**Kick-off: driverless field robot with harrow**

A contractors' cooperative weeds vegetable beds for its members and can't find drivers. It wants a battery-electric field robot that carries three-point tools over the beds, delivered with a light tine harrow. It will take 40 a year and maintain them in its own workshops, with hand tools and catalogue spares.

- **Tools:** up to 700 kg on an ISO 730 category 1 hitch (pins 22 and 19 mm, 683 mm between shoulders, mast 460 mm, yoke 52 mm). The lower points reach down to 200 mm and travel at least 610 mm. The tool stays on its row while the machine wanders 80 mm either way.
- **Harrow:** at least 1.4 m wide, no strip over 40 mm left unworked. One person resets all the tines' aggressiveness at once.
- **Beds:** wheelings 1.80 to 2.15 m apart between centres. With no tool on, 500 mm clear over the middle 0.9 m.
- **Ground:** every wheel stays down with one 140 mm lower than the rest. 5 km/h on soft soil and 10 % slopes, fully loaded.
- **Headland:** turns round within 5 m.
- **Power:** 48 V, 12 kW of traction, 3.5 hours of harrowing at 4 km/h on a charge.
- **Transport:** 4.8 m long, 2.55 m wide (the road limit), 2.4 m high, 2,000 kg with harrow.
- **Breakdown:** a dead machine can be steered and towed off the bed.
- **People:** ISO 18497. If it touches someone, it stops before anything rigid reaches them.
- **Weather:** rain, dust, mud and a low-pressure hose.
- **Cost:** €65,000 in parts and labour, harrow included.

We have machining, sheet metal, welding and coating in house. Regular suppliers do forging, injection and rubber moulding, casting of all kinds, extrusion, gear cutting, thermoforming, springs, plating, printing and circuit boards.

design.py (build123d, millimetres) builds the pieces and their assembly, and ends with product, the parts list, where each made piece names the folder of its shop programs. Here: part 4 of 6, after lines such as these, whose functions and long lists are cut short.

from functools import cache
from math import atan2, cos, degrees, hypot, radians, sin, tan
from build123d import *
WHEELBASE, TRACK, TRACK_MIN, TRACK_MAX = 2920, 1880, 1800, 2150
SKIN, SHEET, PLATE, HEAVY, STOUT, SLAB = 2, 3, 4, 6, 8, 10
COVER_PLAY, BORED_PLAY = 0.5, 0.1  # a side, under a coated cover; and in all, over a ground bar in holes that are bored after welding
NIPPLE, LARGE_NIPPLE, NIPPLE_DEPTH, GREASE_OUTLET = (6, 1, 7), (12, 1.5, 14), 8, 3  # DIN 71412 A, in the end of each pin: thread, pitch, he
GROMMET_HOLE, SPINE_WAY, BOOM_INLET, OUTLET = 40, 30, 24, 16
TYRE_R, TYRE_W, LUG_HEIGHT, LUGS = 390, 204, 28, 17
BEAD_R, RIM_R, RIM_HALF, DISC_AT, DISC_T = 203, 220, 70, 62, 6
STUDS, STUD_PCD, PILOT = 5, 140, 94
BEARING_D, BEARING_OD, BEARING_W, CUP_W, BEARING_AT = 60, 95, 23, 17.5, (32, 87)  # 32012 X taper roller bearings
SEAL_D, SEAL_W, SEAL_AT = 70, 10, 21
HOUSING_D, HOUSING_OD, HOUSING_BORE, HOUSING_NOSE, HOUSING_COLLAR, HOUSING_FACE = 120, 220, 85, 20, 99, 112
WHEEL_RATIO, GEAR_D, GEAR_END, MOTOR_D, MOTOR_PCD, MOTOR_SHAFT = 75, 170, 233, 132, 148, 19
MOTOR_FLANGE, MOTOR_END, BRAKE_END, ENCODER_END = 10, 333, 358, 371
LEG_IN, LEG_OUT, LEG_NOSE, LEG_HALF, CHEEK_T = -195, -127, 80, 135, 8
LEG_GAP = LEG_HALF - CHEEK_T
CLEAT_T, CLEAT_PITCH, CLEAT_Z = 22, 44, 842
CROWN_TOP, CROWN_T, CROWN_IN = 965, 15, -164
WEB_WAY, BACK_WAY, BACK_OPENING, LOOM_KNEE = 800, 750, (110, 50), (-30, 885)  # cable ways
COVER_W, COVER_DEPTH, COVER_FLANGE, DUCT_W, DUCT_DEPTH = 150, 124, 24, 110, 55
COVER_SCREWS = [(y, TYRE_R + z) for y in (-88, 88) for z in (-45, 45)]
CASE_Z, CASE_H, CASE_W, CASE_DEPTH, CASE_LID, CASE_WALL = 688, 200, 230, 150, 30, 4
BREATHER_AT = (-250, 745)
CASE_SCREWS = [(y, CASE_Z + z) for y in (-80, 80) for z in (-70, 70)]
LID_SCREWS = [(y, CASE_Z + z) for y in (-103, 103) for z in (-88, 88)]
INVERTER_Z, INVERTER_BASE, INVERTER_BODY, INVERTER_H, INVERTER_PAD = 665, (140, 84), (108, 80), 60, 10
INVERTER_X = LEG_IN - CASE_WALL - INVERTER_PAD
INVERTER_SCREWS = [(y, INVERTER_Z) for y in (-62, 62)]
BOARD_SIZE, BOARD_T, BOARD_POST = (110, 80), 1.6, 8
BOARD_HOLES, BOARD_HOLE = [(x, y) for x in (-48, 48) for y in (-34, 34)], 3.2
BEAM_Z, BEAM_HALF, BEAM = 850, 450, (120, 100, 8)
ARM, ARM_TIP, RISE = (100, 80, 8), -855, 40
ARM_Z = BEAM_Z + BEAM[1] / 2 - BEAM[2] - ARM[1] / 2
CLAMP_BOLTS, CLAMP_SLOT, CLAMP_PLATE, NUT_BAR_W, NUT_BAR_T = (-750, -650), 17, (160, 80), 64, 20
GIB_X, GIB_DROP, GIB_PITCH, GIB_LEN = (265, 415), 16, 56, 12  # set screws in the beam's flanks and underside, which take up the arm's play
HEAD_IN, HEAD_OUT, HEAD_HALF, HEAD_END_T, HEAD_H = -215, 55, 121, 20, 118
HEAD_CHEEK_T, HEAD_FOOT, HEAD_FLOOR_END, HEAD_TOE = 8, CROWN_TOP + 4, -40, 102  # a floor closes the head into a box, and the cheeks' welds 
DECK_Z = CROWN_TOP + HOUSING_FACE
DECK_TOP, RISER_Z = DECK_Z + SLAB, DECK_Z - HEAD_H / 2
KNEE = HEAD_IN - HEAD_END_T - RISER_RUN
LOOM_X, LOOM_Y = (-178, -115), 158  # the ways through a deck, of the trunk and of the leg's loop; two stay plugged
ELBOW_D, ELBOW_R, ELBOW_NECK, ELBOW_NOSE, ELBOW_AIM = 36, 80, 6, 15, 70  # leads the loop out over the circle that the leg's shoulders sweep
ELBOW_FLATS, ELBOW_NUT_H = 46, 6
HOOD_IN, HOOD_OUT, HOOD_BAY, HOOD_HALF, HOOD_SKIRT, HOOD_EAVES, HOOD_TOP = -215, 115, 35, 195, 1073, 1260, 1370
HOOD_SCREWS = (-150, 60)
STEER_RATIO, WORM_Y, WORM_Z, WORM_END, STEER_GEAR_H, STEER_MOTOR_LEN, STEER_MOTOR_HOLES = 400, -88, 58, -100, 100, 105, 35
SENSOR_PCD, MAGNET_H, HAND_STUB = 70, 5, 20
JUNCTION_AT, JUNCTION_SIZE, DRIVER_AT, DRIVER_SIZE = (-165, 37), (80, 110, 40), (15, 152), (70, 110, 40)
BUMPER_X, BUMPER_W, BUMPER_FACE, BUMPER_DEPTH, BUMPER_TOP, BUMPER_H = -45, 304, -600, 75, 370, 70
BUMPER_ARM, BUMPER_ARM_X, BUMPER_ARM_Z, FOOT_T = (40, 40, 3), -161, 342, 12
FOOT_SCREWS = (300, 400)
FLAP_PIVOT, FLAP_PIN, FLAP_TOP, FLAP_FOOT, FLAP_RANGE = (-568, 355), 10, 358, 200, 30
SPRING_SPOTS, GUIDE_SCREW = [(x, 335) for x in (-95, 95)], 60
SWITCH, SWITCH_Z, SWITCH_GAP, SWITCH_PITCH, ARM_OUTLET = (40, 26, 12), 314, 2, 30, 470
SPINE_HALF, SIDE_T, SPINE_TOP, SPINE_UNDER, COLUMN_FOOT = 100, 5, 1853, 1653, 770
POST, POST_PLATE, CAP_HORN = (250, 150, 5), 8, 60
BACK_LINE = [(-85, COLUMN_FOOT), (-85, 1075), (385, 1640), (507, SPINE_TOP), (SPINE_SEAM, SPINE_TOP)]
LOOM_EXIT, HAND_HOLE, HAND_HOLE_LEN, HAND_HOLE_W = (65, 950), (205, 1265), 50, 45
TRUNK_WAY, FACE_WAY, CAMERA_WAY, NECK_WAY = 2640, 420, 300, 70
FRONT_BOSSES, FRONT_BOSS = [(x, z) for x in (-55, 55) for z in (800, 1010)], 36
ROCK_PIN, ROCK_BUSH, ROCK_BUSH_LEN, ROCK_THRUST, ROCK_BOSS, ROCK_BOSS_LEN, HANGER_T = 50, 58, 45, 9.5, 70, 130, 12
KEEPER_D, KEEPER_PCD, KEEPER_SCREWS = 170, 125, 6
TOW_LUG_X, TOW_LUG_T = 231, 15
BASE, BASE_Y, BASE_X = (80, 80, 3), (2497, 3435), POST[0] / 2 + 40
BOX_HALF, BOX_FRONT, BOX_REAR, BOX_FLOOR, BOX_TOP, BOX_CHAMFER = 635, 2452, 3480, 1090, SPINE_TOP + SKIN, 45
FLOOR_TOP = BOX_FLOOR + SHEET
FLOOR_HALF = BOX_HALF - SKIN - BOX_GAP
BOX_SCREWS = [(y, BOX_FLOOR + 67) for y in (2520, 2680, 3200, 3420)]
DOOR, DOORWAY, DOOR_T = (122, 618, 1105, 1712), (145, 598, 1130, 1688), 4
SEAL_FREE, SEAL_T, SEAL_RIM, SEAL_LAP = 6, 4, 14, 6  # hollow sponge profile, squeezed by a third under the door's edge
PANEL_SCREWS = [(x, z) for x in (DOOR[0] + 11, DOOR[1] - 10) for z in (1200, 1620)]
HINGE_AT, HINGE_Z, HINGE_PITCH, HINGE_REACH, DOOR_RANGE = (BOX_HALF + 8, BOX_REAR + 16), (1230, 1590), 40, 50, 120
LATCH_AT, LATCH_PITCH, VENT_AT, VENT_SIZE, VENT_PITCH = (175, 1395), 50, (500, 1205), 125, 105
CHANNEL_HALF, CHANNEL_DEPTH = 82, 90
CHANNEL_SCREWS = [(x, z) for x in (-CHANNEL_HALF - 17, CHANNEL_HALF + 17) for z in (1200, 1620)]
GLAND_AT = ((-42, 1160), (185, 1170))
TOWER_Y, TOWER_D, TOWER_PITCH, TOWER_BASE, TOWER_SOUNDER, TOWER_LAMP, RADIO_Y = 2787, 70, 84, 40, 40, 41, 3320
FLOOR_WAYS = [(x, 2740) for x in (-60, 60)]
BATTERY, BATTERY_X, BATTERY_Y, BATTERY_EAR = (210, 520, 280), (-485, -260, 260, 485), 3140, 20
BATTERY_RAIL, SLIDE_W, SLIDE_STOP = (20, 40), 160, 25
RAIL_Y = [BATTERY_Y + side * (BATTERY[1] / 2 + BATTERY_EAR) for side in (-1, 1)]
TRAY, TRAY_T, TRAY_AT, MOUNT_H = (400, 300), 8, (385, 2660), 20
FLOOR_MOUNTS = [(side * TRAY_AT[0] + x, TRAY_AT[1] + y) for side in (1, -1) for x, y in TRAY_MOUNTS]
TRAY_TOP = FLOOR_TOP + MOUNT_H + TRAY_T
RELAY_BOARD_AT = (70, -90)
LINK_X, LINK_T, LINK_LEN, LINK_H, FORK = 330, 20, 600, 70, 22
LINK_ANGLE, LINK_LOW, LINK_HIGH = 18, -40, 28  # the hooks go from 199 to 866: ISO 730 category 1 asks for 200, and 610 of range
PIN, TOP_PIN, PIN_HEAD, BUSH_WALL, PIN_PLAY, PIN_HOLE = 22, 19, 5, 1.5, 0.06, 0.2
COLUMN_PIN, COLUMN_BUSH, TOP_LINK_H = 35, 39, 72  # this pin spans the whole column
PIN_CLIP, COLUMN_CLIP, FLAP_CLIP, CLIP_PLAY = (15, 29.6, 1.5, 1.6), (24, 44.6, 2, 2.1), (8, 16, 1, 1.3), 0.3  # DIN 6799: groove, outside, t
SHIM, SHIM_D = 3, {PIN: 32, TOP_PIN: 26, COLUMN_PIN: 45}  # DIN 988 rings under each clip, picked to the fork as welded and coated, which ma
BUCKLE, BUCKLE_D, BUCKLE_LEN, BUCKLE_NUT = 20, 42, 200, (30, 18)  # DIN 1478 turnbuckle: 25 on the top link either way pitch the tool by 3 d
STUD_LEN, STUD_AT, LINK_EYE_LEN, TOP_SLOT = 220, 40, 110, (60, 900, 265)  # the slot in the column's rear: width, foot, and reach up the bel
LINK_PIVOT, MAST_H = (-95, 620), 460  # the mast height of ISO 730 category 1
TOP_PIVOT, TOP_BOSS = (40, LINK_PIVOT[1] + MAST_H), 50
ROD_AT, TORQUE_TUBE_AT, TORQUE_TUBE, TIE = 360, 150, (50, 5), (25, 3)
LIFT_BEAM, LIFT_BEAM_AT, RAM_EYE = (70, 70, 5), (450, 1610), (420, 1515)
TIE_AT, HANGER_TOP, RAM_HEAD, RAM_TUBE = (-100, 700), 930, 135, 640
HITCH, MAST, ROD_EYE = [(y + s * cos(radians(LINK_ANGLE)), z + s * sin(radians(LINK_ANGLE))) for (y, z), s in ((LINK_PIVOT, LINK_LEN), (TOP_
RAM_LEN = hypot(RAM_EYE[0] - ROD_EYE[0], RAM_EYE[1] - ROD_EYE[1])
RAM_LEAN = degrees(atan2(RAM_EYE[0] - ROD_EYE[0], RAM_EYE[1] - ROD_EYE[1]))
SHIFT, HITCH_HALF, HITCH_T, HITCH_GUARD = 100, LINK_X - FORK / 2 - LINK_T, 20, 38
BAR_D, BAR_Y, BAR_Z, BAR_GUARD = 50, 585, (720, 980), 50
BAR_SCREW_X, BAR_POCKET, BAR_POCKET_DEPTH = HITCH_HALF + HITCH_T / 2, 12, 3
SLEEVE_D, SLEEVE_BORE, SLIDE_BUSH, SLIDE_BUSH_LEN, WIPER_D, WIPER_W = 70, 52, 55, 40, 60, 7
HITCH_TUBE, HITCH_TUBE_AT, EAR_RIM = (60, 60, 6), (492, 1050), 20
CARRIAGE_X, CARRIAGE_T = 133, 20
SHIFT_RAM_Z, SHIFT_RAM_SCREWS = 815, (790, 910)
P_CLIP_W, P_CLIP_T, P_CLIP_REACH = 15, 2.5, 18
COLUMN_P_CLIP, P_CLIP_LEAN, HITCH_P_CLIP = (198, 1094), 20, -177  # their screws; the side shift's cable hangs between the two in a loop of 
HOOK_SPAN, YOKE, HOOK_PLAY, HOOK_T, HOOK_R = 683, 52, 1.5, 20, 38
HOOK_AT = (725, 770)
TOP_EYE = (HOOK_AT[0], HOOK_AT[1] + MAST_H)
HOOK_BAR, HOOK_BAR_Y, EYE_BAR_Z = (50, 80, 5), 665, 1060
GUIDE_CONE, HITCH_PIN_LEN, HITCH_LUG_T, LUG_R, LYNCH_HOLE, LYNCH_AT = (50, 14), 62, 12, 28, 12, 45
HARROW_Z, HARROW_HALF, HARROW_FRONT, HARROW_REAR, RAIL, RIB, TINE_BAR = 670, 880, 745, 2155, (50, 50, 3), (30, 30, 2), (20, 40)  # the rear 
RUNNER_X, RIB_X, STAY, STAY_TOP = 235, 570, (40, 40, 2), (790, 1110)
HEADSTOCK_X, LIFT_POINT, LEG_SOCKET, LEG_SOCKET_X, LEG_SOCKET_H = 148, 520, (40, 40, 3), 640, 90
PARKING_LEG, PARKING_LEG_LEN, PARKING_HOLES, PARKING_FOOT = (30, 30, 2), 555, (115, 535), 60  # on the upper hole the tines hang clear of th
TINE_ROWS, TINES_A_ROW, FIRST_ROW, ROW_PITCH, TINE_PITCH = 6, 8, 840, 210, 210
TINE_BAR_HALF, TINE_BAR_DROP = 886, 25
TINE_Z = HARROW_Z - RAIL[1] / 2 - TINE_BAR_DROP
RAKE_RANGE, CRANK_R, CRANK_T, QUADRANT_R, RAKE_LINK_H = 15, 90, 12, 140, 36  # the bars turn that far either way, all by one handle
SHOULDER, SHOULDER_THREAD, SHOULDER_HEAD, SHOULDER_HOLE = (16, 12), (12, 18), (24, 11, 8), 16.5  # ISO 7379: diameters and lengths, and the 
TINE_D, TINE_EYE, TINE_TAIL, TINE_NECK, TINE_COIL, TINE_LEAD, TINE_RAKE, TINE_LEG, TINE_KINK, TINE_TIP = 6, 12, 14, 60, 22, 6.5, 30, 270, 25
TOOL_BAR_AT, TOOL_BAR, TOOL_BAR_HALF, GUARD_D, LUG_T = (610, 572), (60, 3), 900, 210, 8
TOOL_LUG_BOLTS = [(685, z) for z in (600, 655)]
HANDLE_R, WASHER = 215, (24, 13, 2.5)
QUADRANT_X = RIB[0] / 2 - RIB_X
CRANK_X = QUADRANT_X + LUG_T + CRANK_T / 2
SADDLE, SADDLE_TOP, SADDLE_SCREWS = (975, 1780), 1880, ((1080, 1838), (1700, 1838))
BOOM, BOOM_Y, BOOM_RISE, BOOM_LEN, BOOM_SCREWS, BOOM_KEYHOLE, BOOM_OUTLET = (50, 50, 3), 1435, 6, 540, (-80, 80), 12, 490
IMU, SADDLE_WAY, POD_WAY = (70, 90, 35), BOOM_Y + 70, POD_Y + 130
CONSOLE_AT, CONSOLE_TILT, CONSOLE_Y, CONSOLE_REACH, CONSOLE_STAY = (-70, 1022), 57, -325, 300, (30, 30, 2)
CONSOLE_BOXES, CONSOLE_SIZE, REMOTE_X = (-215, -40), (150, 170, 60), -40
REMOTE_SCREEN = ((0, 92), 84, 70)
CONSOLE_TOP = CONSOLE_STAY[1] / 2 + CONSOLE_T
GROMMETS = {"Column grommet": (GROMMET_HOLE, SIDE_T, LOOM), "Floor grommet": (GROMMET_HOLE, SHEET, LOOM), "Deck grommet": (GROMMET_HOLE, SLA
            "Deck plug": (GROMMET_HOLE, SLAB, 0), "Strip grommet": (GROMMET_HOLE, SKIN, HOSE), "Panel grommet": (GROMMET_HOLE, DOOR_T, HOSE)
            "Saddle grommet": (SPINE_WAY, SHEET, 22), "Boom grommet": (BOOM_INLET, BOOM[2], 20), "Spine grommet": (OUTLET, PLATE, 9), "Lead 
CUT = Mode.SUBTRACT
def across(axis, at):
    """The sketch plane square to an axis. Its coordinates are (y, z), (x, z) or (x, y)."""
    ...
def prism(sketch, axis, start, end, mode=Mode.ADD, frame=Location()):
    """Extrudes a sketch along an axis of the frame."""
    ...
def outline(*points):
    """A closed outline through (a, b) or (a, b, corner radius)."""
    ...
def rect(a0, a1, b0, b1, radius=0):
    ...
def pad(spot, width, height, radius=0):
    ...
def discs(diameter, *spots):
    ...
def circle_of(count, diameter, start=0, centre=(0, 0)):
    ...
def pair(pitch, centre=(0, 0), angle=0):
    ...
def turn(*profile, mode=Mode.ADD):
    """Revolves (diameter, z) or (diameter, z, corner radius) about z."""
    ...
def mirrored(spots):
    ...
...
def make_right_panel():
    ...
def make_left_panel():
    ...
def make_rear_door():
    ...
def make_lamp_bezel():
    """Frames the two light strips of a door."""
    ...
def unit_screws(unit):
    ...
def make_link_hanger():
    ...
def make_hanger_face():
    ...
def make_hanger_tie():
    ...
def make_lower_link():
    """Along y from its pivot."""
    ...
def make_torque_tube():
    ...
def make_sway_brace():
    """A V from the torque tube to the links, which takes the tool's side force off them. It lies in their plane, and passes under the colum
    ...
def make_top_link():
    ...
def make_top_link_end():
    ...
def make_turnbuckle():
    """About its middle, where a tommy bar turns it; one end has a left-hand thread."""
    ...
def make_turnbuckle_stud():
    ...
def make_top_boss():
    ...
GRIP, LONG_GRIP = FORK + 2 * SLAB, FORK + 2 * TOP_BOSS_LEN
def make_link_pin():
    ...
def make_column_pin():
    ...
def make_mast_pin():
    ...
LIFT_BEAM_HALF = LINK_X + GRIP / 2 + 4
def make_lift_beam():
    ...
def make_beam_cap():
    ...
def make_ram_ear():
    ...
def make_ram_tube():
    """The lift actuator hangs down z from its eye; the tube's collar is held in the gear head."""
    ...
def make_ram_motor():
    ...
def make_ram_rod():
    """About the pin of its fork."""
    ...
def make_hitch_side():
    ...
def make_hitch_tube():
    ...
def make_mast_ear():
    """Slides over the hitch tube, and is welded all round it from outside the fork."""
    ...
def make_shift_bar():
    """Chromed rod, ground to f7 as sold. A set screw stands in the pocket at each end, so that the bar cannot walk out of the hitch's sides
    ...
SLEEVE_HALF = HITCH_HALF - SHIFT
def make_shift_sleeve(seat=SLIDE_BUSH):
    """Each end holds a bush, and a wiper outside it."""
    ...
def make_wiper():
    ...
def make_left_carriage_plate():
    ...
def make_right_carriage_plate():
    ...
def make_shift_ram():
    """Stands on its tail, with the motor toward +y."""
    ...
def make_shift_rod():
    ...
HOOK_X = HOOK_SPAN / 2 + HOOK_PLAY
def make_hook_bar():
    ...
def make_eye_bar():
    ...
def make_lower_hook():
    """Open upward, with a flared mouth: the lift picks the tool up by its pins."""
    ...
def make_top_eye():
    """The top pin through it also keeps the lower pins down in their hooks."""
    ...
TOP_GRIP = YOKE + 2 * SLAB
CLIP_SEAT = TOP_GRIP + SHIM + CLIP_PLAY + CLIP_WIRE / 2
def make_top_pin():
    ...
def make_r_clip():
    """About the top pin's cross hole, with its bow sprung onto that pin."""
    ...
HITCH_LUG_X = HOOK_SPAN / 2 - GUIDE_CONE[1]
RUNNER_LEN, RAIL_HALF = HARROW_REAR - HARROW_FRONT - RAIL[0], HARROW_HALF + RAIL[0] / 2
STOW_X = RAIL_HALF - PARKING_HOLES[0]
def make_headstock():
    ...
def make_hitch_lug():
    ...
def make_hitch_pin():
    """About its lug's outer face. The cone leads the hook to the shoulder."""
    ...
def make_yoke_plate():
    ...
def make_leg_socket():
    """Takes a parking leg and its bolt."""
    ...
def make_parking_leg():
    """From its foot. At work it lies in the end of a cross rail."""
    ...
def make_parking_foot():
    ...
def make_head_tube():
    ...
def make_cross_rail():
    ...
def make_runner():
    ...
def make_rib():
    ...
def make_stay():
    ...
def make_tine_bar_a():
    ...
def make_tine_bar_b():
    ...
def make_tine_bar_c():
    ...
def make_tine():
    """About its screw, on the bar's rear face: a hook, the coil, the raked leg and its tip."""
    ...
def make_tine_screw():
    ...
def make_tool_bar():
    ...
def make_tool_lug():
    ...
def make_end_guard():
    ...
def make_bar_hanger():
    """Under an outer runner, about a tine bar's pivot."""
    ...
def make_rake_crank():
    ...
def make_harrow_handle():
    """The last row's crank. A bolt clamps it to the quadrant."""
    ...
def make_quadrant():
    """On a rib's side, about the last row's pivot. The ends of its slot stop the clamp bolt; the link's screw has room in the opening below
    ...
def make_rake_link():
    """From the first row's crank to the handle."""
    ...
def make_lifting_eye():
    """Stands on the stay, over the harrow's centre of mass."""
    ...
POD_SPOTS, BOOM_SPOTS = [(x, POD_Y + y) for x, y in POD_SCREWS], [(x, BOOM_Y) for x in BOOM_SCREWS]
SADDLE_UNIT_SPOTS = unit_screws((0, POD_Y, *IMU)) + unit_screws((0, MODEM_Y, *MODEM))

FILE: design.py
def make_console_plate():
    with BuildPart() as part:
        prism(rect(CONSOLE_BOXES[0] - 85, CONSOLE_BOXES[1] + 75, CONSOLE_Y - 112, CONSOLE_Y + 112, 10), "z", CONSOLE_STAY[1] / 2, CONSOLE_TOP)
        prism(discs(5, *[spot for x in CONSOLE_BOXES for spot in unit_screws((x, CONSOLE_Y, *CONSOLE_SIZE))]), "z", 0, CONSOLE_STAY[1], CUT)
    return part.part


def make_remote():
    with BuildPart() as part:
        prism(outline((-60, 12), (60, 12), (60, 150, 20), (-20, 160, 20), (-60, 90, 20)), "x", -80, 80)
        for x in (-105, 85):
            prism(rect(-75, 75, 20, 175, 50), "x", x, x + 20)
            prism(rect(-55, 55, 95, 155, 28), "x", x, x + 20, CUT)
        prism(discs(30, (0, 55)), "x", -90, 90)
        prism(discs(22, (-45, 20), (45, 20)), "z", 145, 185)
        prism(discs(8), "z", 12, 26, CUT)
        add(make_remote_screen(), mode=CUT)
    return part.part


def make_remote_screen():
    with BuildPart() as part:
        prism(pad(*REMOTE_SCREEN, 5), "y", 57, 60)
    return part.part


def make_remote_magnet():
    with BuildPart() as part:
        turn((0, 0), (88, 0), (88, 12, 3), (8, 12), (8, 24), (0, 24))
    return part.part


# ---------------------------------------------------------------- where the copies go

HERE = {"": Location()}
SIDES = {"left": Location(), "right": Rot(0, 0, 180)}
CORNERS = {f"{end} {side}": Pos(0, y, 0) * turned * Pos(TRACK / 2, 0, 0) for end, y in (("front", 0), ("rear", WHEELBASE)) for side, turned in SIDES.items()}
FRONT_CORNERS, REAR_CORNERS = [{corner: frame for corner, frame in CORNERS.items() if corner.startswith(end)} for end in ("front", "rear")]
WHEELS = {corner: frame * WHEEL_AXIS for corner, frame in CORNERS.items()}
HUBS = {f"{corner} {job}": frame * axis for corner, frame in CORNERS.items() for job, axis in (("wheel", WHEEL_AXIS), ("steering", STEER_AXIS))}
DECKS = {corner: frame * Pos(0, 0, DECK_TOP) for corner, frame in CORNERS.items()}
LOOM_SIDES = {"front left": (-1, -1), "front right": (1, 1), "rear left": (-1, 1), "rear right": (1, -1)}
WORMS = {corner: frame * ON_WORM for corner, frame in DECKS.items()}
AXLES = {"": Pos(0, 0, BEAM_Z), "rear axle": Pos(0, WHEELBASE, BEAM_Z)}
INVERTERS = {corner: frame * Pos(INVERTER_X, 0, INVERTER_Z) * Rot(0, -90, 0) * Rot(0, 0, 90) for corner, frame in CORNERS.items()}
BUMPER_TURNS = {"front left": {"ahead": 0}, "front right": {"ahead": 180}, "rear left": {"ahead": 0, "behind": 180}, "rear right": {"ahead": 180, "behind": 0}}
BUMPERS, BUMPER_FEET = [{f"{corner} {way}": CORNERS[corner] * Pos(x, 0, 0) * Rot(0, 0, angle) for corner, ways in BUMPER_TURNS.items() for way, angle in ways.items()} for x in (BUMPER_X, BUMPER_ARM_X)]
DOOR_MID_Y = BOX_REAR + SEAL_T + DOOR_T / 2
DOORS = {"left": Pos(0, DOOR_MID_Y, 0), "right": Pos(0, DOOR_MID_Y, 0) * Rot(0, 0, 180)}
SIGNS = {"left": 1, "right": -1}
HINGES = {side: Pos(sign * HINGE_AT[0], HINGE_AT[1], sum(HINGE_Z) / 2) * Rot(0, 90 - 90 * sign, 0) for side, sign in SIGNS.items()}
HINGE_PLACES = [Pos(0, 0, z - sum(HINGE_Z) / 2) for z in HINGE_Z]
LATCHES = {side: Pos(sign * LATCH_AT[0], BOX_REAR + SEAL_T, LATCH_AT[1]) * Rot(-90, 0, 0) * Rot(0, 0, 90 - 90 * sign) for side, sign in SIGNS.items()}
VENTS = {side: Pos(sign * VENT_AT[0], BOX_REAR + SEAL_T + DOOR_T, VENT_AT[1]) * Rot(-90, 0, 0) for side, sign in SIGNS.items()}
TRAYS = {side: Pos(sign * TRAY_AT[0], TRAY_AT[1], TRAY_TOP) for side, sign in SIGNS.items()}
LINKS = {side: Pos(sign * LINK_X, 0, 0) for side, sign in SIGNS.items()}
RAMS = {side: frame * Pos(0, *RAM_EYE) * Rot(-RAM_LEAN, 0, 0) for side, frame in LINKS.items()}
COWLS = {side: Pos(0, BOOM_Y, 0) * turned * Pos(0, -BOOM_Y, 0) for side, turned in SIDES.items()}
CONSOLE = {"rear left": CORNERS["rear left"] * CONSOLE_FRAME}
SHIFT_RAM_AT = Pos(-HITCH_HALF, BAR_Y, SHIFT_RAM_Z) * Rot(0, 90, 0) * Rot(0, 0, 90)
ROWS = {f"row {k + 1}": Pos(0, FIRST_ROW + k * ROW_PITCH, TINE_Z) for k in range(TINE_ROWS)}
CRANKS = {row: frame * Pos(CRANK_X, 0, 0) for row, frame in ROWS.items()}
*CRANK_ROWS, HANDLE_ROW = ROWS
STOWED = {f"{end} {side} stow": Pos(0, y, HARROW_Z) * turned for end, y in (("front", HARROW_FRONT), ("rear", HARROW_REAR)) for side, turned in SIDES.items()}
ON_RAIL_FLOOR = Pos(RAIL_HALF, 0, RAIL[2] - (RAIL[1] - PARKING_LEG[1]) / 2)
ELBOWS = {corner: CORNERS[corner] * Pos(LOOM_X[1], side * LOOM_Y, DECK_Z) * Rot(0, 0, side * ELBOW_AIM) for corner, (_, side) in LOOM_SIDES.items()}
ROW_TINES = {row: frame * Pos(shift, TINE_BAR[0] / 2, 0) for (row, frame), shift in zip(ROWS.items(), ROW_SHIFT)}
COPIES, PLACES, SCREWS = {}, {}, {"Cleat screw": "ISO7380 M6x20"}


def fit(name, piece, frames, places=(Location(),)):
    """A copy of the piece at each place of each frame; COPIES and PLACES keep them by frame and name."""
    copies = []
    for label, frame in frames.items():
        for place in places:
            copy = f"{name}-{sum(other.rpartition('-')[0] == name for other in PLACES) + 1}"
            COPIES.setdefault((label, name), []).append(copy)
            PLACES[copy] = frame * place
            copies.append(PARKED * PLACES[copy] * piece)
    return copies


def screws(name, size, frames, places):
    SCREWS[name] = size
    return fit(name, make_screw(size), frames, places)


def on(way, at, *spots):
    """Places on the plane across an axis, with their z toward way, such as "-x"."""
    turned = {"+x": Rot(0, 90, 0), "-x": Rot(0, -90, 0), "+y": Rot(-90, 0, 0), "-y": Rot(90, 0, 0), "+z": Rot(0, 0, 0), "-z": Rot(180, 0, 0)}[way]
    return [Pos(across(way[1], at).from_local_coords(spot)) * turned for spot in spots or [(0, 0)]]


def both(axis, at, *spots):
    """The same on both sides of the middle, facing outward."""
    return on("+" + axis, at, *spots) + on("-" + axis, -at, *spots)


def either(x, y=0, z=0):
    return [Pos(x, y, z), Pos(-x, y, z)]


def only(frames, *labels):
    return {label: frames[label] for label in labels}


def tine_bars(shift):
    """The rows that take the bar with its holes that far off the middle, turned end for end where they lie to the right."""
    return {row: frame * Rot(0, 180 * (offset < 0), 0) for (row, frame), offset in zip(ROWS.items(), ROW_SHIFT) if abs(offset) == shift}


def units(name, table, side):
    x, y, *size = table[name]
    return fit(name, make_unit(*size), only(TRAYS, side), [Pos(x, y, 0)])


def grommets(name, frames, places):
    return fit(name, make_grommet(*GROMMETS[name]), frames, places)


def deck_ways(name, used, *ways):
    """A grommet on the side of the deck that each of a corner's looms takes (1), or leaves (-1)."""
    return [copy for corner, sides in LOOM_SIDES.items() for copy in grommets(name, only(DECKS, corner), [Pos(LOOM_X[way], used * sides[way] * LOOM_Y) for way in ways])]


def cleats(name, piece, place):
    """On the cheek that a corner's loop goes through; place(side) gives the places."""
    return [copy for corner, (_, side) in LOOM_SIDES.items() for copy in fit(name, piece, only(CORNERS, corner), place(side))]


def on_doors(thickness):
    """Flat on the outside of the doors."""
    return {side: Pos(0, (DOOR_T + thickness) / 2, 0) * frame for side, frame in DOORS.items()}


def clinched(name, piece, table):
    """Fasteners that are pressed into sheets, kept under the sheet's copy."""
    return [copy for sheet, places in table.items() for copy in fit(name, piece, {sheet: Location()}, places)]


LINK_PINS = [(LINK_PIVOT, LINK_X), (ROD_EYE, LINK_X), (RAM_EYE, LINK_X), (HITCH, LINK_X - SLAB)]
PIN_SEATS = [place for spot, x in LINK_PINS for place in on("-x", x + GRIP / 2, spot) + on("+x", -x - GRIP / 2, spot)]
COLUMN_PIN_SEAT, MAST_PIN_SEAT = on("-x", LONG_GRIP / 2, TOP_PIVOT)[0], on("-x", GRIP / 2, MAST)[0]
ON_HEAD = on("-z", -PIN_HEAD)[0]
P_CLIPS = {"column": on("-x", -SPINE_HALF, COLUMN_P_CLIP)[0] * Rot(0, 0, 90 - P_CLIP_LEAN),
           "hitch": on("-y", HITCH_TUBE_AT[0] - HITCH_TUBE[0] / 2, (HITCH_P_CLIP, HITCH_TUBE_AT[1]))[0] * Rot(0, 0, 180)}
TOP_PIN_SEAT = on("-x", TOP_GRIP / 2, TOP_EYE)[0] * Rot(0, 0, -90)
ON_STAY = Pos(0, STAY_TOP[0] + RAIL[0] / 2, STAY_TOP[1]) * Rot(-STAY_ANGLE, 0, 0)
ON_LINK, ON_TOP_LINK = Pos(0, *LINK_PIVOT) * Rot(LINK_ANGLE, 0, 0), Pos(0, *TOP_PIVOT) * Rot(LINK_ANGLE, 0, 0)
ON_BUCKLE = ON_TOP_LINK * on("+y", LINK_LEN / 2)[0]
PANEL_Y = BOX_FRONT - SEAL_T - DOOR_T
RAIL_TOP = FLOOR_TOP + BATTERY_RAIL[1]
BATTERY_Z, LAMPS_Z = RAIL_TOP + SHEET, BOX_TOP + TOWER_BASE + TOWER_SOUNDER
SMALL_NUTS = {"Spine back-1": on("-z", SPINE_TOP - PLATE, *TOWER_SCREWS),
              "Box shell-1": on("-x", BOX_HALF - SKIN, *SHELL_NUTS) + on("+x", SKIN - BOX_HALF, *SHELL_NUTS), "Saddle-1": on("-z", SADDLE_TOP - SHEET, *POD_SPOTS, *SADDLE_UNIT_SPOTS),
              "Socket channel-1": on("-y", BOX_REAR - 2 * SKIN, *CHANNEL_SCREWS) + on("-y", BOX_REAR - CHANNEL_DEPTH - SKIN, *SOCKET_SCREWS),
              **{f"Rear door-{number}": on("-y", BOX_REAR + SEAL_T, *[(sign * x, z) for x, z in DOOR_NUTS]) for number, sign in enumerate(SIGNS.values(), 1)}}
LARGE_NUTS = {"Floor-1": on("-z", BOX_FLOOR, *FLOOR_MOUNTS) + on("-x", FLOOR_HALF - SHEET, *BOX_SCREWS) + on("+x", SHEET - FLOOR_HALF, *BOX_SCREWS),
              "Saddle-1": on("-z", SADDLE_TOP - SHEET, *BOOM_SPOTS)}
STANDOFFS = {f"{side.capitalize()} front wall-1": on("-y", BOX_FRONT + SKIN, *[(sign * x, z) for x, z in PANEL_SCREWS]) for side, sign in SIGNS.items()}
RELAY_SPOTS = [(RELAY_BOARD_AT[0] + x, RELAY_BOARD_AT[1] + y) for x, y in BOARD_HOLES]

if __name__ == "__main__":
    tyre_places = {corner: Pos(frame.position) * Pos(0, 0, TYRE_R) * Rot(0, 90, 0) for corner, frame in CORNERS.items()}  # the lugs' points enter the soil first
    assembly = Compound(children=[
        # Frame
        *fit("Spine side", make_spine_side(), HERE, either(SPINE_HALF - SIDE_T / 2)),  # Spine side
        *fit("Column front", make_column_front(), HERE),  # Column front
        *fit("Front boss", make_front_boss(), HERE, on("-y", BACK_LINE[0][0], *FRONT_BOSSES)),  # Front boss
        *fit("Column rear", make_column_rear(), HERE),  # Column rear
        *fit("Spine back", make_spine_back(), HERE),  # Spine back
        *fit("Spine belly", make_spine_belly(), HERE),  # Spine belly
        *fit("Axle beam", make_axle_beam(), AXLES),  # Axle beam
        *screws("Gib screw", f"ISO4026 M12x{GIB_LEN}", AXLES, both("y", ARM[0] / 2 + GIB_LEN, *FLANK_GIBS) + on("-z", ARM_Z - BEAM_Z - ARM[1] / 2 - GIB_LEN, *UNDER_GIBS)),  # Gib screw
        *fit("Post", make_post(), HERE, [Pos(0, WHEELBASE, 0)]),  # Post
        *fit("Post cap", make_post_cap(), HERE, [Pos(0, WHEELBASE, SPINE_TOP)]),  # Post cap
        *fit("Post diaphragm", make_post_diaphragm(), HERE, [Pos(0, WHEELBASE, SPINE_UNDER + PLATE / 2)]),  # Post diaphragm
        *fit("Rock hanger", make_rock_hanger(), HERE, [Pos(0, WHEELBASE + side * (POST[1] + HANGER_T) / 2, 0) for side in (1, -1)]),  # Rock hanger
        *fit("Base bearer", make_base_bearer(), HERE, [Pos(0, y, BOX_FLOOR - BASE[1] / 2) for y in BASE_Y]),  # Base bearer
        *fit("Base runner", make_base_runner(), HERE, [place * Rot(0, 0, 90) for place in either(BASE_X, sum(BASE_Y) / 2, BOX_FLOOR - BASE[1] / 2)]),  # Base runner
        *fit("Floor", make_floor(), HERE),  # Floor
        *fit("Battery rail", make_battery_rail(), HERE, [place for y in (*RAIL_Y, BATTERY_Y) for place in either(sum(BATTERY_X[2:]) / 2, y, RAIL_TOP - BATTERY_RAIL[1] / 2)]),  # Battery rail
        *fit("Battery slide", make_battery_slide(), HERE, [Pos(x, 0, RAIL_TOP) for x in BATTERY_X]),  # Battery slide
        *fit("Front strip", make_front_strip(), HERE),  # Front strip
        *fit("Link hanger", make_link_hanger(), LINKS, either((FORK + SLAB) / 2)),  # Link hanger
        *fit("Hanger face", make_hanger_face(), LINKS),  # Hanger face
        *fit("Hanger tie", make_hanger_tie(), HERE, [Pos(0, *TIE_AT)]),  # Hanger tie
        *fit("Lift beam", make_lift_beam(), HERE, [Pos(0, *LIFT_BEAM_AT)]),  # Lift beam
        *fit("Beam cap", make_beam_cap(), HERE, either(LIFT_BEAM_HALF + SHEET / 2, *LIFT_BEAM_AT)),  # Beam cap
        *fit("Ram ear", make_ram_ear(), LINKS, either((FORK + SLAB) / 2)),  # Ram ear
        *fit("Top boss", make_top_boss(), HERE, both("x", FORK / 2, TOP_PIVOT)),  # Top boss
        *grommets("Column grommet", HERE, both("x", SPINE_HALF, LOOM_EXIT)),  # Column grommet
        *grommets("Floor grommet", HERE, on("+z", FLOOR_TOP, *FLOOR_WAYS)),  # Floor grommet
        *grommets("Strip grommet", HERE, on("-y", FLOOR_FRONT - SKIN, GLAND_AT[0])),  # Strip grommet
        *grommets("Trunk grommet", HERE, on("+z", SPINE_TOP, (0, SADDLE_WAY))),  # Trunk grommet
        *grommets("Spine grommet", HERE, [ON_SLOPE * Pos(0, FACE_WAY), ON_SLOPE * Pos(0, CAMERA_WAY), ON_NECK * Pos(0, NECK_WAY)]),  # Spine grommet
        *fit("Trunk entry", make_trunk_entry(), HERE),  # Trunk entry
        *fit("Edge guard", make_edge_guard(), HERE, either(SPINE_HALF - SIDE_T / 2)),  # Edge guard
        # Rear axle
        *fit("Rock boss", make_rock_boss(), HERE, on("+y", WHEELBASE - ROCK_BOSS_LEN / 2, (0, BEAM_Z))),  # Rock boss
        *fit("Rock bush", make_rock_bush(), HERE, [Pos(0, WHEELBASE, 0) * place for place in both("y", ROCK_BOSS_LEN / 2, (0, BEAM_Z))]),  # Rock bush
        *fit("Dust ring", make_dust_ring(), HERE, [Pos(0, WHEELBASE, 0) * place for place in both("y", POST[1] / 2, (0, BEAM_Z))]),  # Dust ring
        *fit("Tow lug", make_tow_lug(), HERE, either(TOW_LUG_X, WHEELBASE)),  # Tow lug
        *fit("Rock pin", make_rock_pin(), HERE, on("+y", WHEELBASE + ROCK_PIN_LEN / 2, (0, BEAM_Z))),  # Rock pin
        *fit("Keeper", make_keeper(), HERE, on("+y", WHEELBASE + ROCK_PIN_LEN / 2, (0, BEAM_Z))),  # Keeper
        *screws("Keeper screw", "ISO4017 M10x20", HERE, on("+y", WHEELBASE + ROCK_PIN_LEN / 2 + SLAB, *circle_of(KEEPER_SCREWS, KEEPER_PCD, 0, (0, BEAM_Z)))),  # Keeper screw
        *screws("Pin screw", "ISO4017 M16x35", HERE, on("+y", WHEELBASE + ROCK_PIN_LEN / 2 + SLAB, (0, BEAM_Z))),  # Pin screw
        # Corner arms and steering
        *fit("Arm tube", make_arm_tube(), CORNERS, [Pos(KNEE, 0, ARM_Z)]),  # Arm tube
        *fit("Nut bar", make_nut_bar(), CORNERS, [Pos(0, 0, ARM_Z + ARM[1] / 2 - ARM[2])]),  # Nut bar
        *fit("Riser", make_riser(), CORNERS, [Pos(KNEE, 0, ARM_Z) * Rot(0, -RISE, 0)]),  # Riser
        *fit("Head end", make_head_end(), CORNERS),  # Head end
        *fit("Head cheek", make_head_cheek(), CORNERS, [Pos(0, side * (HEAD_HALF - HEAD_CHEEK_T / 2), 0) for side in (1, -1)]),  # Head cheek
        *fit("Head floor", make_head_floor(), CORNERS),  # Head floor
        *fit("Deck", make_deck(), CORNERS),  # Deck
        *deck_ways("Deck grommet", 1, 0),  # Deck grommet
        *fit("Loop elbow", make_loop_elbow(), ELBOWS),  # Loop elbow
        *fit("Elbow nut", make_nut(GROMMET_HOLE, ELBOW_FLATS, ELBOW_NUT_H), ELBOWS, on("+z", SLAB)),  # Elbow nut
        *deck_ways("Deck plug", -1, 0, 1),  # Deck plug
        *fit("Clamp plate", make_clamp_plate(), CORNERS, on("+z", BEAM_Z + BEAM[1] / 2)),  # Clamp plate
        *screws("Clamp bolt", "ISO4017 M16x45", CORNERS, on("+z", BEAM_Z + BEAM[1] / 2 + SLAB, *[(x, 0) for x in CLAMP_BOLTS])),  # Clamp bolt
        *fit("Steering gear", make_steering_gear(), DECKS),  # Steering gear
        *fit("Worm wheel", make_worm_wheel(), DECKS),  # Worm wheel
        *fit("Worm", make_worm(), WORMS),  # Worm
        *fit("Steering stator", make_steering_stator(), WORMS),  # Steering stator
        *fit("Steering rotor", make_steering_rotor(), WORMS),  # Steering rotor
        *screws("Steering motor screw", "ISO4762 M6x20", WORMS, on("+z", 8, *STEER_MOTOR_SPOTS)),  # Steering motor screw
        *screws("Steering hub screw", "ISO4762 M10x40", CORNERS, on("-z", CROWN_TOP + HOUSING_COLLAR, *HUB_HOLES)),  # Steering hub screw
        *fit("Encoder magnet", make_encoder_magnet(), DECKS, [Pos(0, 0, STEER_GEAR_H - 1)]),  # Encoder magnet
        *fit("Angle encoder", make_angle_encoder(), DECKS, [Pos(0, 0, STEER_GEAR_H)]),  # Angle encoder
        *screws("Encoder screw", "ISO4762 M4x12", DECKS, on("+z", STEER_GEAR_H + 4, *pair(SENSOR_PCD))),  # Encoder screw
        *fit("Junction box", make_unit(*JUNCTION_SIZE), DECKS, [Pos(*JUNCTION_AT)]),  # Junction box
        *fit("Steering driver", make_unit(*DRIVER_SIZE), DECKS, [ON_DRIVER]),  # Steering driver
        *screws("Driver screw", "ISO4762 M5x12", DECKS, on("+z", 4, *JUNCTION_SCREWS, *DRIVER_SCREWS)),  # Driver screw
        *fit("Hood", make_hood(), FRONT_CORNERS),  # Hood
        *fit("Rear hood", make_rear_hood(), REAR_CORNERS),  # Rear hood
        *fit("Hood end", make_hood_end(), CORNERS),  # Hood end
        *fit("Hood bay", make_hood_bay(), FRONT_CORNERS),  # Hood bay
        *fit("Hood bulkhead", make_hood_bulkhead(), REAR_CORNERS),  # Hood bulkhead
        *screws("Hood screw", "ISO7380 M5x12", CORNERS, both("y", HOOD_HALF, *[(x, DECK_Z + SLAB / 2) for x in HOOD_SCREWS])),  # Hood screw
        # Hub cartridges
        *fit("Spindle", make_spindle(), HUBS),  # Spindle
        *fit("Hub housing", make_hub_housing(), HUBS),  # Hub housing
        *fit("Bearing cone", make_bearing_cone(), HUBS, on("+z", BEARING_AT[0]) + on("-z", BEARING_AT[1] + BEARING_W)),  # Bearing cone
        *fit("Bearing cup", make_bearing_cup(), HUBS, on("+z", BEARING_AT[0]) + on("-z", BEARING_AT[1] + BEARING_W)),  # Bearing cup
        *fit("Hub seal", make_hub_seal(), HUBS, on("+z", SEAL_AT)),  # Hub seal
        *fit("Lock nut", make_lock_nut(), HUBS, on("+z", BEARING_AT[1] + BEARING_W)),  # Lock nut
        *fit("Key", make_key(), HUBS, SIDES.values()),  # Key

        # Legs and wheels
        *fit("Leg cheek", make_leg_cheek(), CORNERS, [Pos(0, side * (LEG_HALF - CHEEK_T / 2), 0) for side in (1, -1)]),  # Leg cheek
        *fit("Leg web", make_leg_web(), CORNERS),  # Leg web
        *fit("Leg back", make_leg_back(), CORNERS),  # Leg back
        *fit("Leg crown", make_leg_crown(), CORNERS),  # Leg crown
        *fit("Leg nose", make_leg_nose(), CORNERS),  # Leg nose
        *cleats("Cable cleat", make_cable_cleat(), lambda side: [Pos(LOOM_KNEE[0], side * (LEG_GAP - CLEAT_T / 2), LOOM_KNEE[1])]),  # Cable cleat
        *cleats("Cleat screw", make_screw(SCREWS["Cleat screw"]), lambda side: on("+y" if side > 0 else "-y", side * LEG_HALF, *CLEAT_SCREWS)),  # Cleat screw
        *screws("Crown bolt", "ISO4017 M16x35", CORNERS, on("-z", CROWN_TOP - CROWN_T, *circle_of(STUDS, STUD_PCD, 180))),  # Crown bolt
        *fit("Wheel gear", make_wheel_gear(), WHEELS),  # Wheel gear
        *fit("Planet carrier", make_planet_carrier(), WHEELS),  # Planet carrier
        *fit("Sun shaft", make_sun_shaft(), WHEELS),  # Sun shaft
        *fit("Wheel stator", make_wheel_stator(), WHEELS),  # Wheel stator
        *fit("Wheel rotor", make_wheel_rotor(), WHEELS),  # Wheel rotor
        *fit("Wheel brake", make_wheel_brake(), WHEELS),  # Wheel brake
        *fit("Wheel encoder", make_wheel_encoder(), WHEELS),  # Wheel encoder
        *screws("Wheel motor screw", "ISO4762 M6x20", WHEELS, on("+z", GEAR_END + MOTOR_FLANGE, *MOTOR_HOLES)),  # Wheel motor screw
        *screws("Wheel hub screw", "ISO4762 M10x100", WHEELS, on("-z", HOUSING_COLLAR, *HUB_HOLES)),  # Wheel hub screw
        *fit("Motor cover", make_motor_cover(), CORNERS),  # Motor cover
        *fit("Cover foot", make_cover_foot(), CORNERS, [Pos(0, 0, TYRE_R - (COVER_W - SKIN) / 2)]),  # Cover foot
        *fit("Cover top", make_cover_top(), CORNERS, [Pos(0, 0, TYRE_R + (COVER_W - SKIN) / 2)]),  # Cover top
        *fit("Cable duct", make_cable_duct(), CORNERS),  # Cable duct
        *screws("Cover screw", "ISO4762 M5x8", CORNERS, on("-x", LEG_IN - SKIN, *COVER_SCREWS)),  # Cover screw
        *fit("Drive case", make_drive_case(), CORNERS),  # Drive case
        *screws("Case screw", "ISO4762 M6x10", CORNERS, on("-x", LEG_IN - CASE_WALL, *CASE_SCREWS)),  # Case screw
        *fit("Breather", make_breather(), CORNERS, both("y", CASE_W / 2, BREATHER_AT)),  # Breather
        *fit("Back entry", make_back_entry(), CORNERS),  # Back entry
        *fit("Duct entry", make_duct_entry(), CORNERS),  # Duct entry
        *fit("Inverter", make_inverter(), INVERTERS),  # Inverter
        *screws("Inverter screw", "ISO4762 M5x16", INVERTERS, on("+z", 6, *pair(2 * INVERTER_SCREWS[1][0]))),  # Inverter screw
        *fit("Board post", make_board_post(), INVERTERS, on("+z", INVERTER_H, *BOARD_HOLES)),  # Board post
        *fit("Leg board", make_leg_board(), INVERTERS, on("+z", INVERTER_H + BOARD_POST)),  # Leg board
        *screws("Board screw", "ISO4762 M3x6", INVERTERS, on("+z", INVERTER_H + BOARD_POST + BOARD_T, *BOARD_HOLES)),  # Board screw
        *fit("Drive lid", make_drive_lid(), CORNERS),  # Drive lid
        *screws("Lid screw", "ISO4762 M6x45", CORNERS, on("-x", LEG_IN - CASE_DEPTH - CASE_LID, *LID_SCREWS)),  # Lid screw
        *fit("Rim", make_rim(), CORNERS, [Pos(0, 0, TYRE_R) * Rot(0, 90, 0) * Rot(0, 0, 180)]),  # Rim
        *fit("Tyre", make_tyre(), tyre_places),  # Tyre
        *screws("Wheel bolt", "ISO4017 M16x25", WHEELS, on("-z", -DISC_T, *STUD_HOLES)),  # Wheel bolt
        # Bumpers
        *fit("Bumper foot", make_bumper_foot(), BUMPER_FEET),  # Bumper foot
        *fit("Bumper arm", make_bumper_arm(), BUMPER_FEET),  # Bumper arm
        *screws("Foot screw", "ISO4017 M8x20", BUMPER_FEET, on("-y", -LEG_HALF - FOOT_T, *[(0, z) for z in FOOT_SCREWS])),  # Foot screw
        *fit("Bumper beam", make_bumper_beam(), BUMPERS),  # Bumper beam
        *fit("Bumper ear", make_bumper_ear(), BUMPERS, either((BUMPER_W - SHEET) / 2)),  # Bumper ear
        *fit("Flap", make_flap(), BUMPERS),  # Flap
        *fit("Bumper pad", make_bumper_pad(), BUMPERS),  # Bumper pad
        *fit("Flap pin", make_flap_pin(), BUMPERS, on("+x", 0, FLAP_PIVOT)),  # Flap pin
        *fit("E-clip", make_e_clip(*FLAP_CLIP), BUMPERS, both("x", PIN_GROOVE + 0.1, FLAP_PIVOT)),  # E-clip
        *fit("Flap spring", make_flap_spring(), BUMPERS, on("-y", BUMPER_BACK - SHEET, *SPRING_SPOTS)),  # Flap spring
        *screws("Guide screw", f"ISO4017 M6x{GUIDE_SCREW}", BUMPERS, on("-y", BUMPER_FACE, *SPRING_SPOTS)),  # Guide screw
        *fit("Stop nut", make_nut(6, 10, STOP_NUT_H), BUMPERS, on("+y", BEAM_INSIDE, *SPRING_SPOTS)),  # Stop nut
        *fit("Bumper switch", make_bumper_switch(), BUMPERS, on("+y", BEAM_INSIDE, (0, SWITCH_Z))),  # Bumper switch
        *screws("Switch screw", "ISO7380 M4x10", BUMPERS, on("-y", BUMPER_FACE, *SWITCH_SCREWS)),  # Switch screw
        *grommets("Lead grommet", BUMPERS, on("+y", BUMPER_BACK, (0, BUMPER_ARM_Z))),  # Lead grommet
        *grommets("Lead grommet", BUMPER_FEET, on("-z", BUMPER_ARM_Z - BUMPER_ARM[1] / 2, (0, -ARM_OUTLET))),  # Lead grommet
        # Lift and side shift
        *fit("Lower link", make_lower_link(), LINKS, [ON_LINK]),  # Lower link
        *fit("Torque tube", make_torque_tube(), HERE, [ON_LINK * Pos(0, TORQUE_TUBE_AT, 0)]),  # Torque tube
        *fit("Sway brace", make_sway_brace(), HERE, [ON_LINK]),  # Sway brace
        *fit("Top link", make_top_link(), HERE, [ON_TOP_LINK]),  # Top link
        *fit("Top link end", make_top_link_end(), HERE, [ON_TOP_LINK * Pos(0, LINK_LEN, 0) * Rot(0, 0, 180)]),  # Top link end
        *fit("Turnbuckle", make_turnbuckle(), HERE, [ON_BUCKLE]),  # Turnbuckle
        *fit("Turnbuckle stud", make_turnbuckle_stud(), HERE, [ON_BUCKLE * place for place in both("z", STUD_AT - LINK_LEN / 2)]),  # Turnbuckle stud
        *fit("Turnbuckle nut", make_nut(BUCKLE, *BUCKLE_NUT), HERE, [ON_BUCKLE * place for place in both("z", BUCKLE_LEN / 2)]),  # Turnbuckle nut
        *fit("Link bush", make_sleeve(PIN + 2 * BUSH_WALL, PIN, LINK_T), LINKS, on("+x", -LINK_T / 2, LINK_PIVOT, ROD_EYE, HITCH)),  # Link bush
        *fit("Column bush", make_sleeve(COLUMN_BUSH, COLUMN_PIN, LINK_T), HERE, on("+x", -LINK_T / 2, TOP_PIVOT)),  # Column bush
        *fit("Mast bush", make_sleeve(TOP_PIN + 2 * BUSH_WALL, TOP_PIN, LINK_T), HERE, on("+x", -LINK_T / 2, MAST)),  # Mast bush
        *fit("Link pin", make_link_pin(), HERE, PIN_SEATS),  # Link pin
        *fit("Column pin", make_column_pin(), HERE, [COLUMN_PIN_SEAT]),  # Column pin
        *fit("Mast pin", make_mast_pin(), HERE, [MAST_PIN_SEAT]),  # Mast pin
        *fit("Grease nipple", make_grease_nipple(NIPPLE), HERE, [seat * ON_HEAD for seat in (*PIN_SEATS, MAST_PIN_SEAT)]),  # Grease nipple
        *fit("Large grease nipple", make_grease_nipple(LARGE_NIPPLE), HERE, [COLUMN_PIN_SEAT * ON_HEAD, *on("-y", WHEELBASE - ROCK_PIN_LEN / 2, (0, BEAM_Z))]),  # Large grease nipple
        *fit("Link shim", make_washer(SHIM_D[PIN], PIN, SHIM), HERE, [seat * Pos(0, 0, GRIP) for seat in PIN_SEATS]),  # Link shim
        *fit("Mast shim", make_washer(SHIM_D[TOP_PIN], TOP_PIN, SHIM), HERE, [MAST_PIN_SEAT * Pos(0, 0, GRIP), TOP_PIN_SEAT * Pos(0, 0, TOP_GRIP)]),  # Mast shim
        *fit("Column shim", make_washer(SHIM_D[COLUMN_PIN], COLUMN_PIN, SHIM), HERE, [COLUMN_PIN_SEAT * Pos(0, 0, LONG_GRIP)]),  # Column shim
        *fit("Pin clip", make_e_clip(*PIN_CLIP), HERE, [seat * Pos(0, 0, GRIP + SHIM + CLIP_PLAY) for seat in (*PIN_SEATS, MAST_PIN_SEAT)]),  # Pin clip
        *fit("Column clip", make_e_clip(*COLUMN_CLIP), HERE, [COLUMN_PIN_SEAT * Pos(0, 0, LONG_GRIP + SHIM + CLIP_PLAY)]),  # Column clip
        *screws("Hitch screw", "ISO4026 M10x25", HERE, on("-y", HITCH[0] - (PIN - PIN_PLAY) / 2 - 25, *mirrored([(HITCH_HALF + HITCH_T / 2, HITCH[1])]))),  # Hitch screw
        *fit("Ram motor", make_ram_motor(), RAMS),  # Ram motor
        *fit("Ram tube", make_ram_tube(), RAMS),  # Ram tube
        *fit("Ram rod", make_ram_rod(), RAMS, [Pos(0, 0, -RAM_LEN)]),  # Ram rod
        *fit("Hitch side", make_hitch_side(), HERE, either(HITCH_HALF + HITCH_T / 2)),  # Hitch side
        *fit("Hitch tube", make_hitch_tube(), HERE, [Pos(0, *HITCH_TUBE_AT)]),  # Hitch tube
        *fit("Mast ear", make_mast_ear(), HERE, either((FORK + SLAB) / 2)),  # Mast ear
        *fit("Shift bar", make_shift_bar(), HERE, on("+x", 0, *[(BAR_Y, z) for z in BAR_Z])),  # Shift bar
        *screws("Bar screw", "ISO4026 M10x25", HERE, on("+y", BAR_Y + BAR_GUARD - BAR_POCKET_DEPTH, *mirrored([(BAR_SCREW_X, z) for z in BAR_Z]))),  # Bar screw
        *fit("Shift sleeve", make_shift_sleeve(), HERE, on("+x", 0, *[(BAR_Y, z) for z in BAR_Z])),  # Shift sleeve
        *fit("Slide bush", make_sleeve(SLIDE_BUSH, BAR_D + 0.08, SLIDE_BUSH_LEN), HERE, both("x", SLEEVE_HALF - WIPER_W - SLIDE_BUSH_LEN, *[(BAR_Y, z) for z in BAR_Z])),  # Slide bush
        *fit("Wiper", make_wiper(), HERE, both("x", SLEEVE_HALF - WIPER_W, *[(BAR_Y, z) for z in BAR_Z])),  # Wiper
        *fit("Left carriage plate", make_left_carriage_plate(), HERE, [Pos(CARRIAGE_X, 0, 0)]),  # Left carriage plate
        *fit("Right carriage plate", make_right_carriage_plate(), HERE, [Pos(-CARRIAGE_X, 0, 0)]),  # Right carriage plate
        *fit("Shift ram", make_shift_ram(), HERE, [SHIFT_RAM_AT]),  # Shift ram
        *fit("Shift rod", make_shift_rod(), HERE, [SHIFT_RAM_AT]),  # Shift rod
        *screws("Shift ram screw", "ISO4762 M8x35", HERE, on("-x", -HITCH_HALF - HITCH_T, *[(BAR_Y, z) for z in SHIFT_RAM_SCREWS])),  # Shift ram screw
        *screws("Shift rod screw", "ISO4017 M12x40", HERE, on("+x", CARRIAGE_X + CARRIAGE_T / 2, (BAR_Y, SHIFT_RAM_Z))),  # Shift rod screw
        *fit("P-clip", make_p_clip(), P_CLIPS),  # P-clip
        *screws("P-clip screw", "ISO7380 M5x8", P_CLIPS, on("+z", P_CLIP_T)),  # P-clip screw
        *fit("Hook bar", make_hook_bar(), HERE, [Pos(0, HOOK_BAR_Y, HOOK_AT[1])]),  # Hook bar
        *fit("Lower hook", make_lower_hook(), HERE, either(HOOK_X + HOOK_T / 2)),  # Lower hook
        *fit("Eye bar", make_eye_bar(), HERE, [Pos(0, HOOK_BAR_Y, EYE_BAR_Z)]),  # Eye bar
        *fit("Top eye", make_top_eye(), HERE),  # Top eye
        *fit("Top pin", make_top_pin(), HERE, [TOP_PIN_SEAT]),  # Top pin
        *fit("R-clip", make_r_clip(), HERE, [TOP_PIN_SEAT * Pos(0, 0, CLIP_SEAT)]),  # R-clip
        # Tine harrow
        *fit("Headstock", make_headstock(), HERE, either(HEADSTOCK_X)),  # Headstock
        *fit("Hitch lug", make_hitch_lug(), HERE, either(HITCH_LUG_X - HITCH_LUG_T / 2)),  # Hitch lug
        *fit("Hitch pin", make_hitch_pin(), HERE, both("x", HITCH_LUG_X, HOOK_AT)),  # Hitch pin
        *fit("Yoke plate", make_yoke_plate(), HERE, either((YOKE + SLAB) / 2)),  # Yoke plate
        *fit("Head tube", make_head_tube(), HERE, [Pos(0, *STAY_TOP)]),  # Head tube
        *fit("Cross rail", make_cross_rail(), HERE, [Pos(0, y, HARROW_Z) for y in (HARROW_FRONT, HARROW_REAR)]),  # Cross rail
        *fit("Runner", make_runner(), HERE, [place * Rot(0, 0, 90) for x in (HARROW_HALF, RUNNER_X) for place in either(x, (HARROW_FRONT + HARROW_REAR) / 2, HARROW_Z)]),  # Runner
        *fit("Rib", make_rib(), HERE, [place * Rot(0, 0, 90) for place in either(RIB_X, (HARROW_FRONT + HARROW_REAR) / 2, HARROW_Z - (RAIL[1] - RIB[1]) / 2)]),  # Rib
        *fit("Stay", make_stay(), HERE, [ON_STAY * Rot(0, 0, 90)]),  # Stay
        *fit("Tine bar A", make_tine_bar_a(), tine_bars(TINE_HOLES[0])),  # Tine bar A
        *fit("Tine bar B", make_tine_bar_b(), tine_bars(TINE_HOLES[1])),  # Tine bar B
        *fit("Tine bar C", make_tine_bar_c(), tine_bars(TINE_HOLES[2])),  # Tine bar C
        *fit("Lifting eye", make_lifting_eye(), HERE, [ON_STAY * Pos(0, LIFT_POINT, STAY[1] / 2)]),  # Lifting eye
        *fit("Bar hanger", make_bar_hanger(), ROWS, either(TINE_BAR_HALF + SHOULDER[1] / 2)),  # Bar hanger
        *fit("Pivot screw", make_shoulder_screw(), ROWS, both("x", TINE_BAR_HALF)),  # Pivot screw
        *fit("Rake crank", make_rake_crank(), only(CRANKS, *CRANK_ROWS)),  # Rake crank
        *fit("Harrow handle", make_harrow_handle(), only(CRANKS, HANDLE_ROW)),  # Harrow handle
        *fit("Rake link", make_rake_link(), HERE, [CRANKS["row 1"] * Pos((CRANK_T + SHOULDER[1]) / 2, 0, CRANK_R)]),  # Rake link
        *fit("Crank screw", make_shoulder_screw(), CRANKS, on("+x", CRANK_T / 2, (0, CRANK_R))),  # Crank screw
        *fit("Quadrant", make_quadrant(), HERE, [ROWS[HANDLE_ROW] * Pos(QUADRANT_X, 0, 0)]),  # Quadrant
        *fit("Rake washer", make_washer(*WASHER), only(ROWS, HANDLE_ROW), on("-x", QUADRANT_X, (0, QUADRANT_R))),  # Rake washer
        *screws("Rake bolt", "ISO4017 M12x25", only(ROWS, HANDLE_ROW), on("-x", QUADRANT_X - WASHER[2], (0, QUADRANT_R))),  # Rake bolt
        *fit("Leg socket", make_leg_socket(), HERE, [place for y, way in ((HARROW_FRONT, 1), (HARROW_REAR, -1)) for place in either(LEG_SOCKET_X, y + way * (RAIL[0] + LEG_SOCKET[1]) / 2, HARROW_Z - 20)]),  # Leg socket
        *fit("Parking leg", make_parking_leg(), STOWED, [ON_RAIL_FLOOR]),  # Parking leg
        *fit("Parking foot", make_parking_foot(), STOWED, [ON_RAIL_FLOOR]),  # Parking foot
        *screws("Parking bolt", "ISO4017 M10x65", STOWED, on("+z", RAIL[1] / 2, (STOW_X, 0))),  # Parking bolt
        *fit("Wing nut", make_wing_nut(), STOWED, on("-z", -RAIL[1] / 2, (STOW_X, 0))),  # Wing nut
        *fit("Tine", make_tine(), ROW_TINES, [Pos(x, 0, 0) for x in TINE_X]),  # Tine
        *fit("Tine screw", make_tine_screw(), ROW_TINES, on("+y", TINE_D, *[(x, 0) for x in TINE_X])),  # Tine screw
        *fit("Tool bar", make_tool_bar(), HERE, [Pos(0, *TOOL_BAR_AT)]),  # Tool bar
        *fit("Tool lug", make_tool_lug(), HERE, either(HEADSTOCK_X + (SLAB + LUG_T) / 2 + COVER_PLAY)),  # Tool lug
        *fit("End guard", make_end_guard(), HERE, either(TOOL_BAR_HALF + HEAVY / 2, *TOOL_BAR_AT)),  # End guard
        *screws("Tool lug bolt", "ISO4017 M10x20", HERE, both("x", HEADSTOCK_X + SLAB / 2 + COVER_PLAY + LUG_T, *TOOL_LUG_BOLTS)),  # Tool lug bolt
        # Rear box
        *fit("Box shell", make_box_shell(), HERE),  # Box shell
        *fit("Left front wall", make_left_front_wall(), HERE, [Pos(0, BOX_FRONT, 0)]),  # Left front wall
        *fit("Right front wall", make_right_front_wall(), HERE, [Pos(0, BOX_FRONT, 0)]),  # Right front wall
        *fit("Rear wall", make_rear_wall(), HERE, [Pos(0, BOX_REAR, 0) * Rot(0, 0, 180)]),  # Rear wall
        *clinched("Clinch nut", make_clinch_nut(5), SMALL_NUTS),  # Clinch nut
        *clinched("Large clinch nut", make_clinch_nut(6), LARGE_NUTS),  # Large clinch nut
        *clinched("Standoff", make_standoff(), STANDOFFS),  # Standoff
        *screws("Box screw", "ISO7380 M6x12", HERE, both("x", BOX_HALF, *BOX_SCREWS)),  # Box screw
        *fit("Seam sealant", make_seam_sealant(), HERE),  # Seam sealant
        *fit("Door seal", make_door_seal(), HERE, [Pos(0, y, 0) * turned for y in (BOX_FRONT - SEAL_FREE / 2, BOX_REAR + SEAL_FREE / 2) for turned in SIDES.values()]),  # Door seal
        *fit("Left panel", make_left_panel(), HERE, [Pos(0, PANEL_Y + DOOR_T / 2, 0)]),  # Left panel
        *fit("Right panel", make_right_panel(), HERE, [Pos(0, PANEL_Y + DOOR_T / 2, 0) * SIDES["right"]]),  # Right panel
        *grommets("Panel grommet", HERE, on("-y", PANEL_Y, GLAND_AT[1])),  # Panel grommet
        *screws("Panel screw", "ISO7380 M5x10", HERE, on("-y", PANEL_Y, *mirrored(PANEL_SCREWS))),  # Panel screw
        *fit("Rear door", make_rear_door(), DOORS),  # Rear door
        *fit("Lamp bezel", make_lamp_bezel(), on_doors(SKIN)),  # Lamp bezel
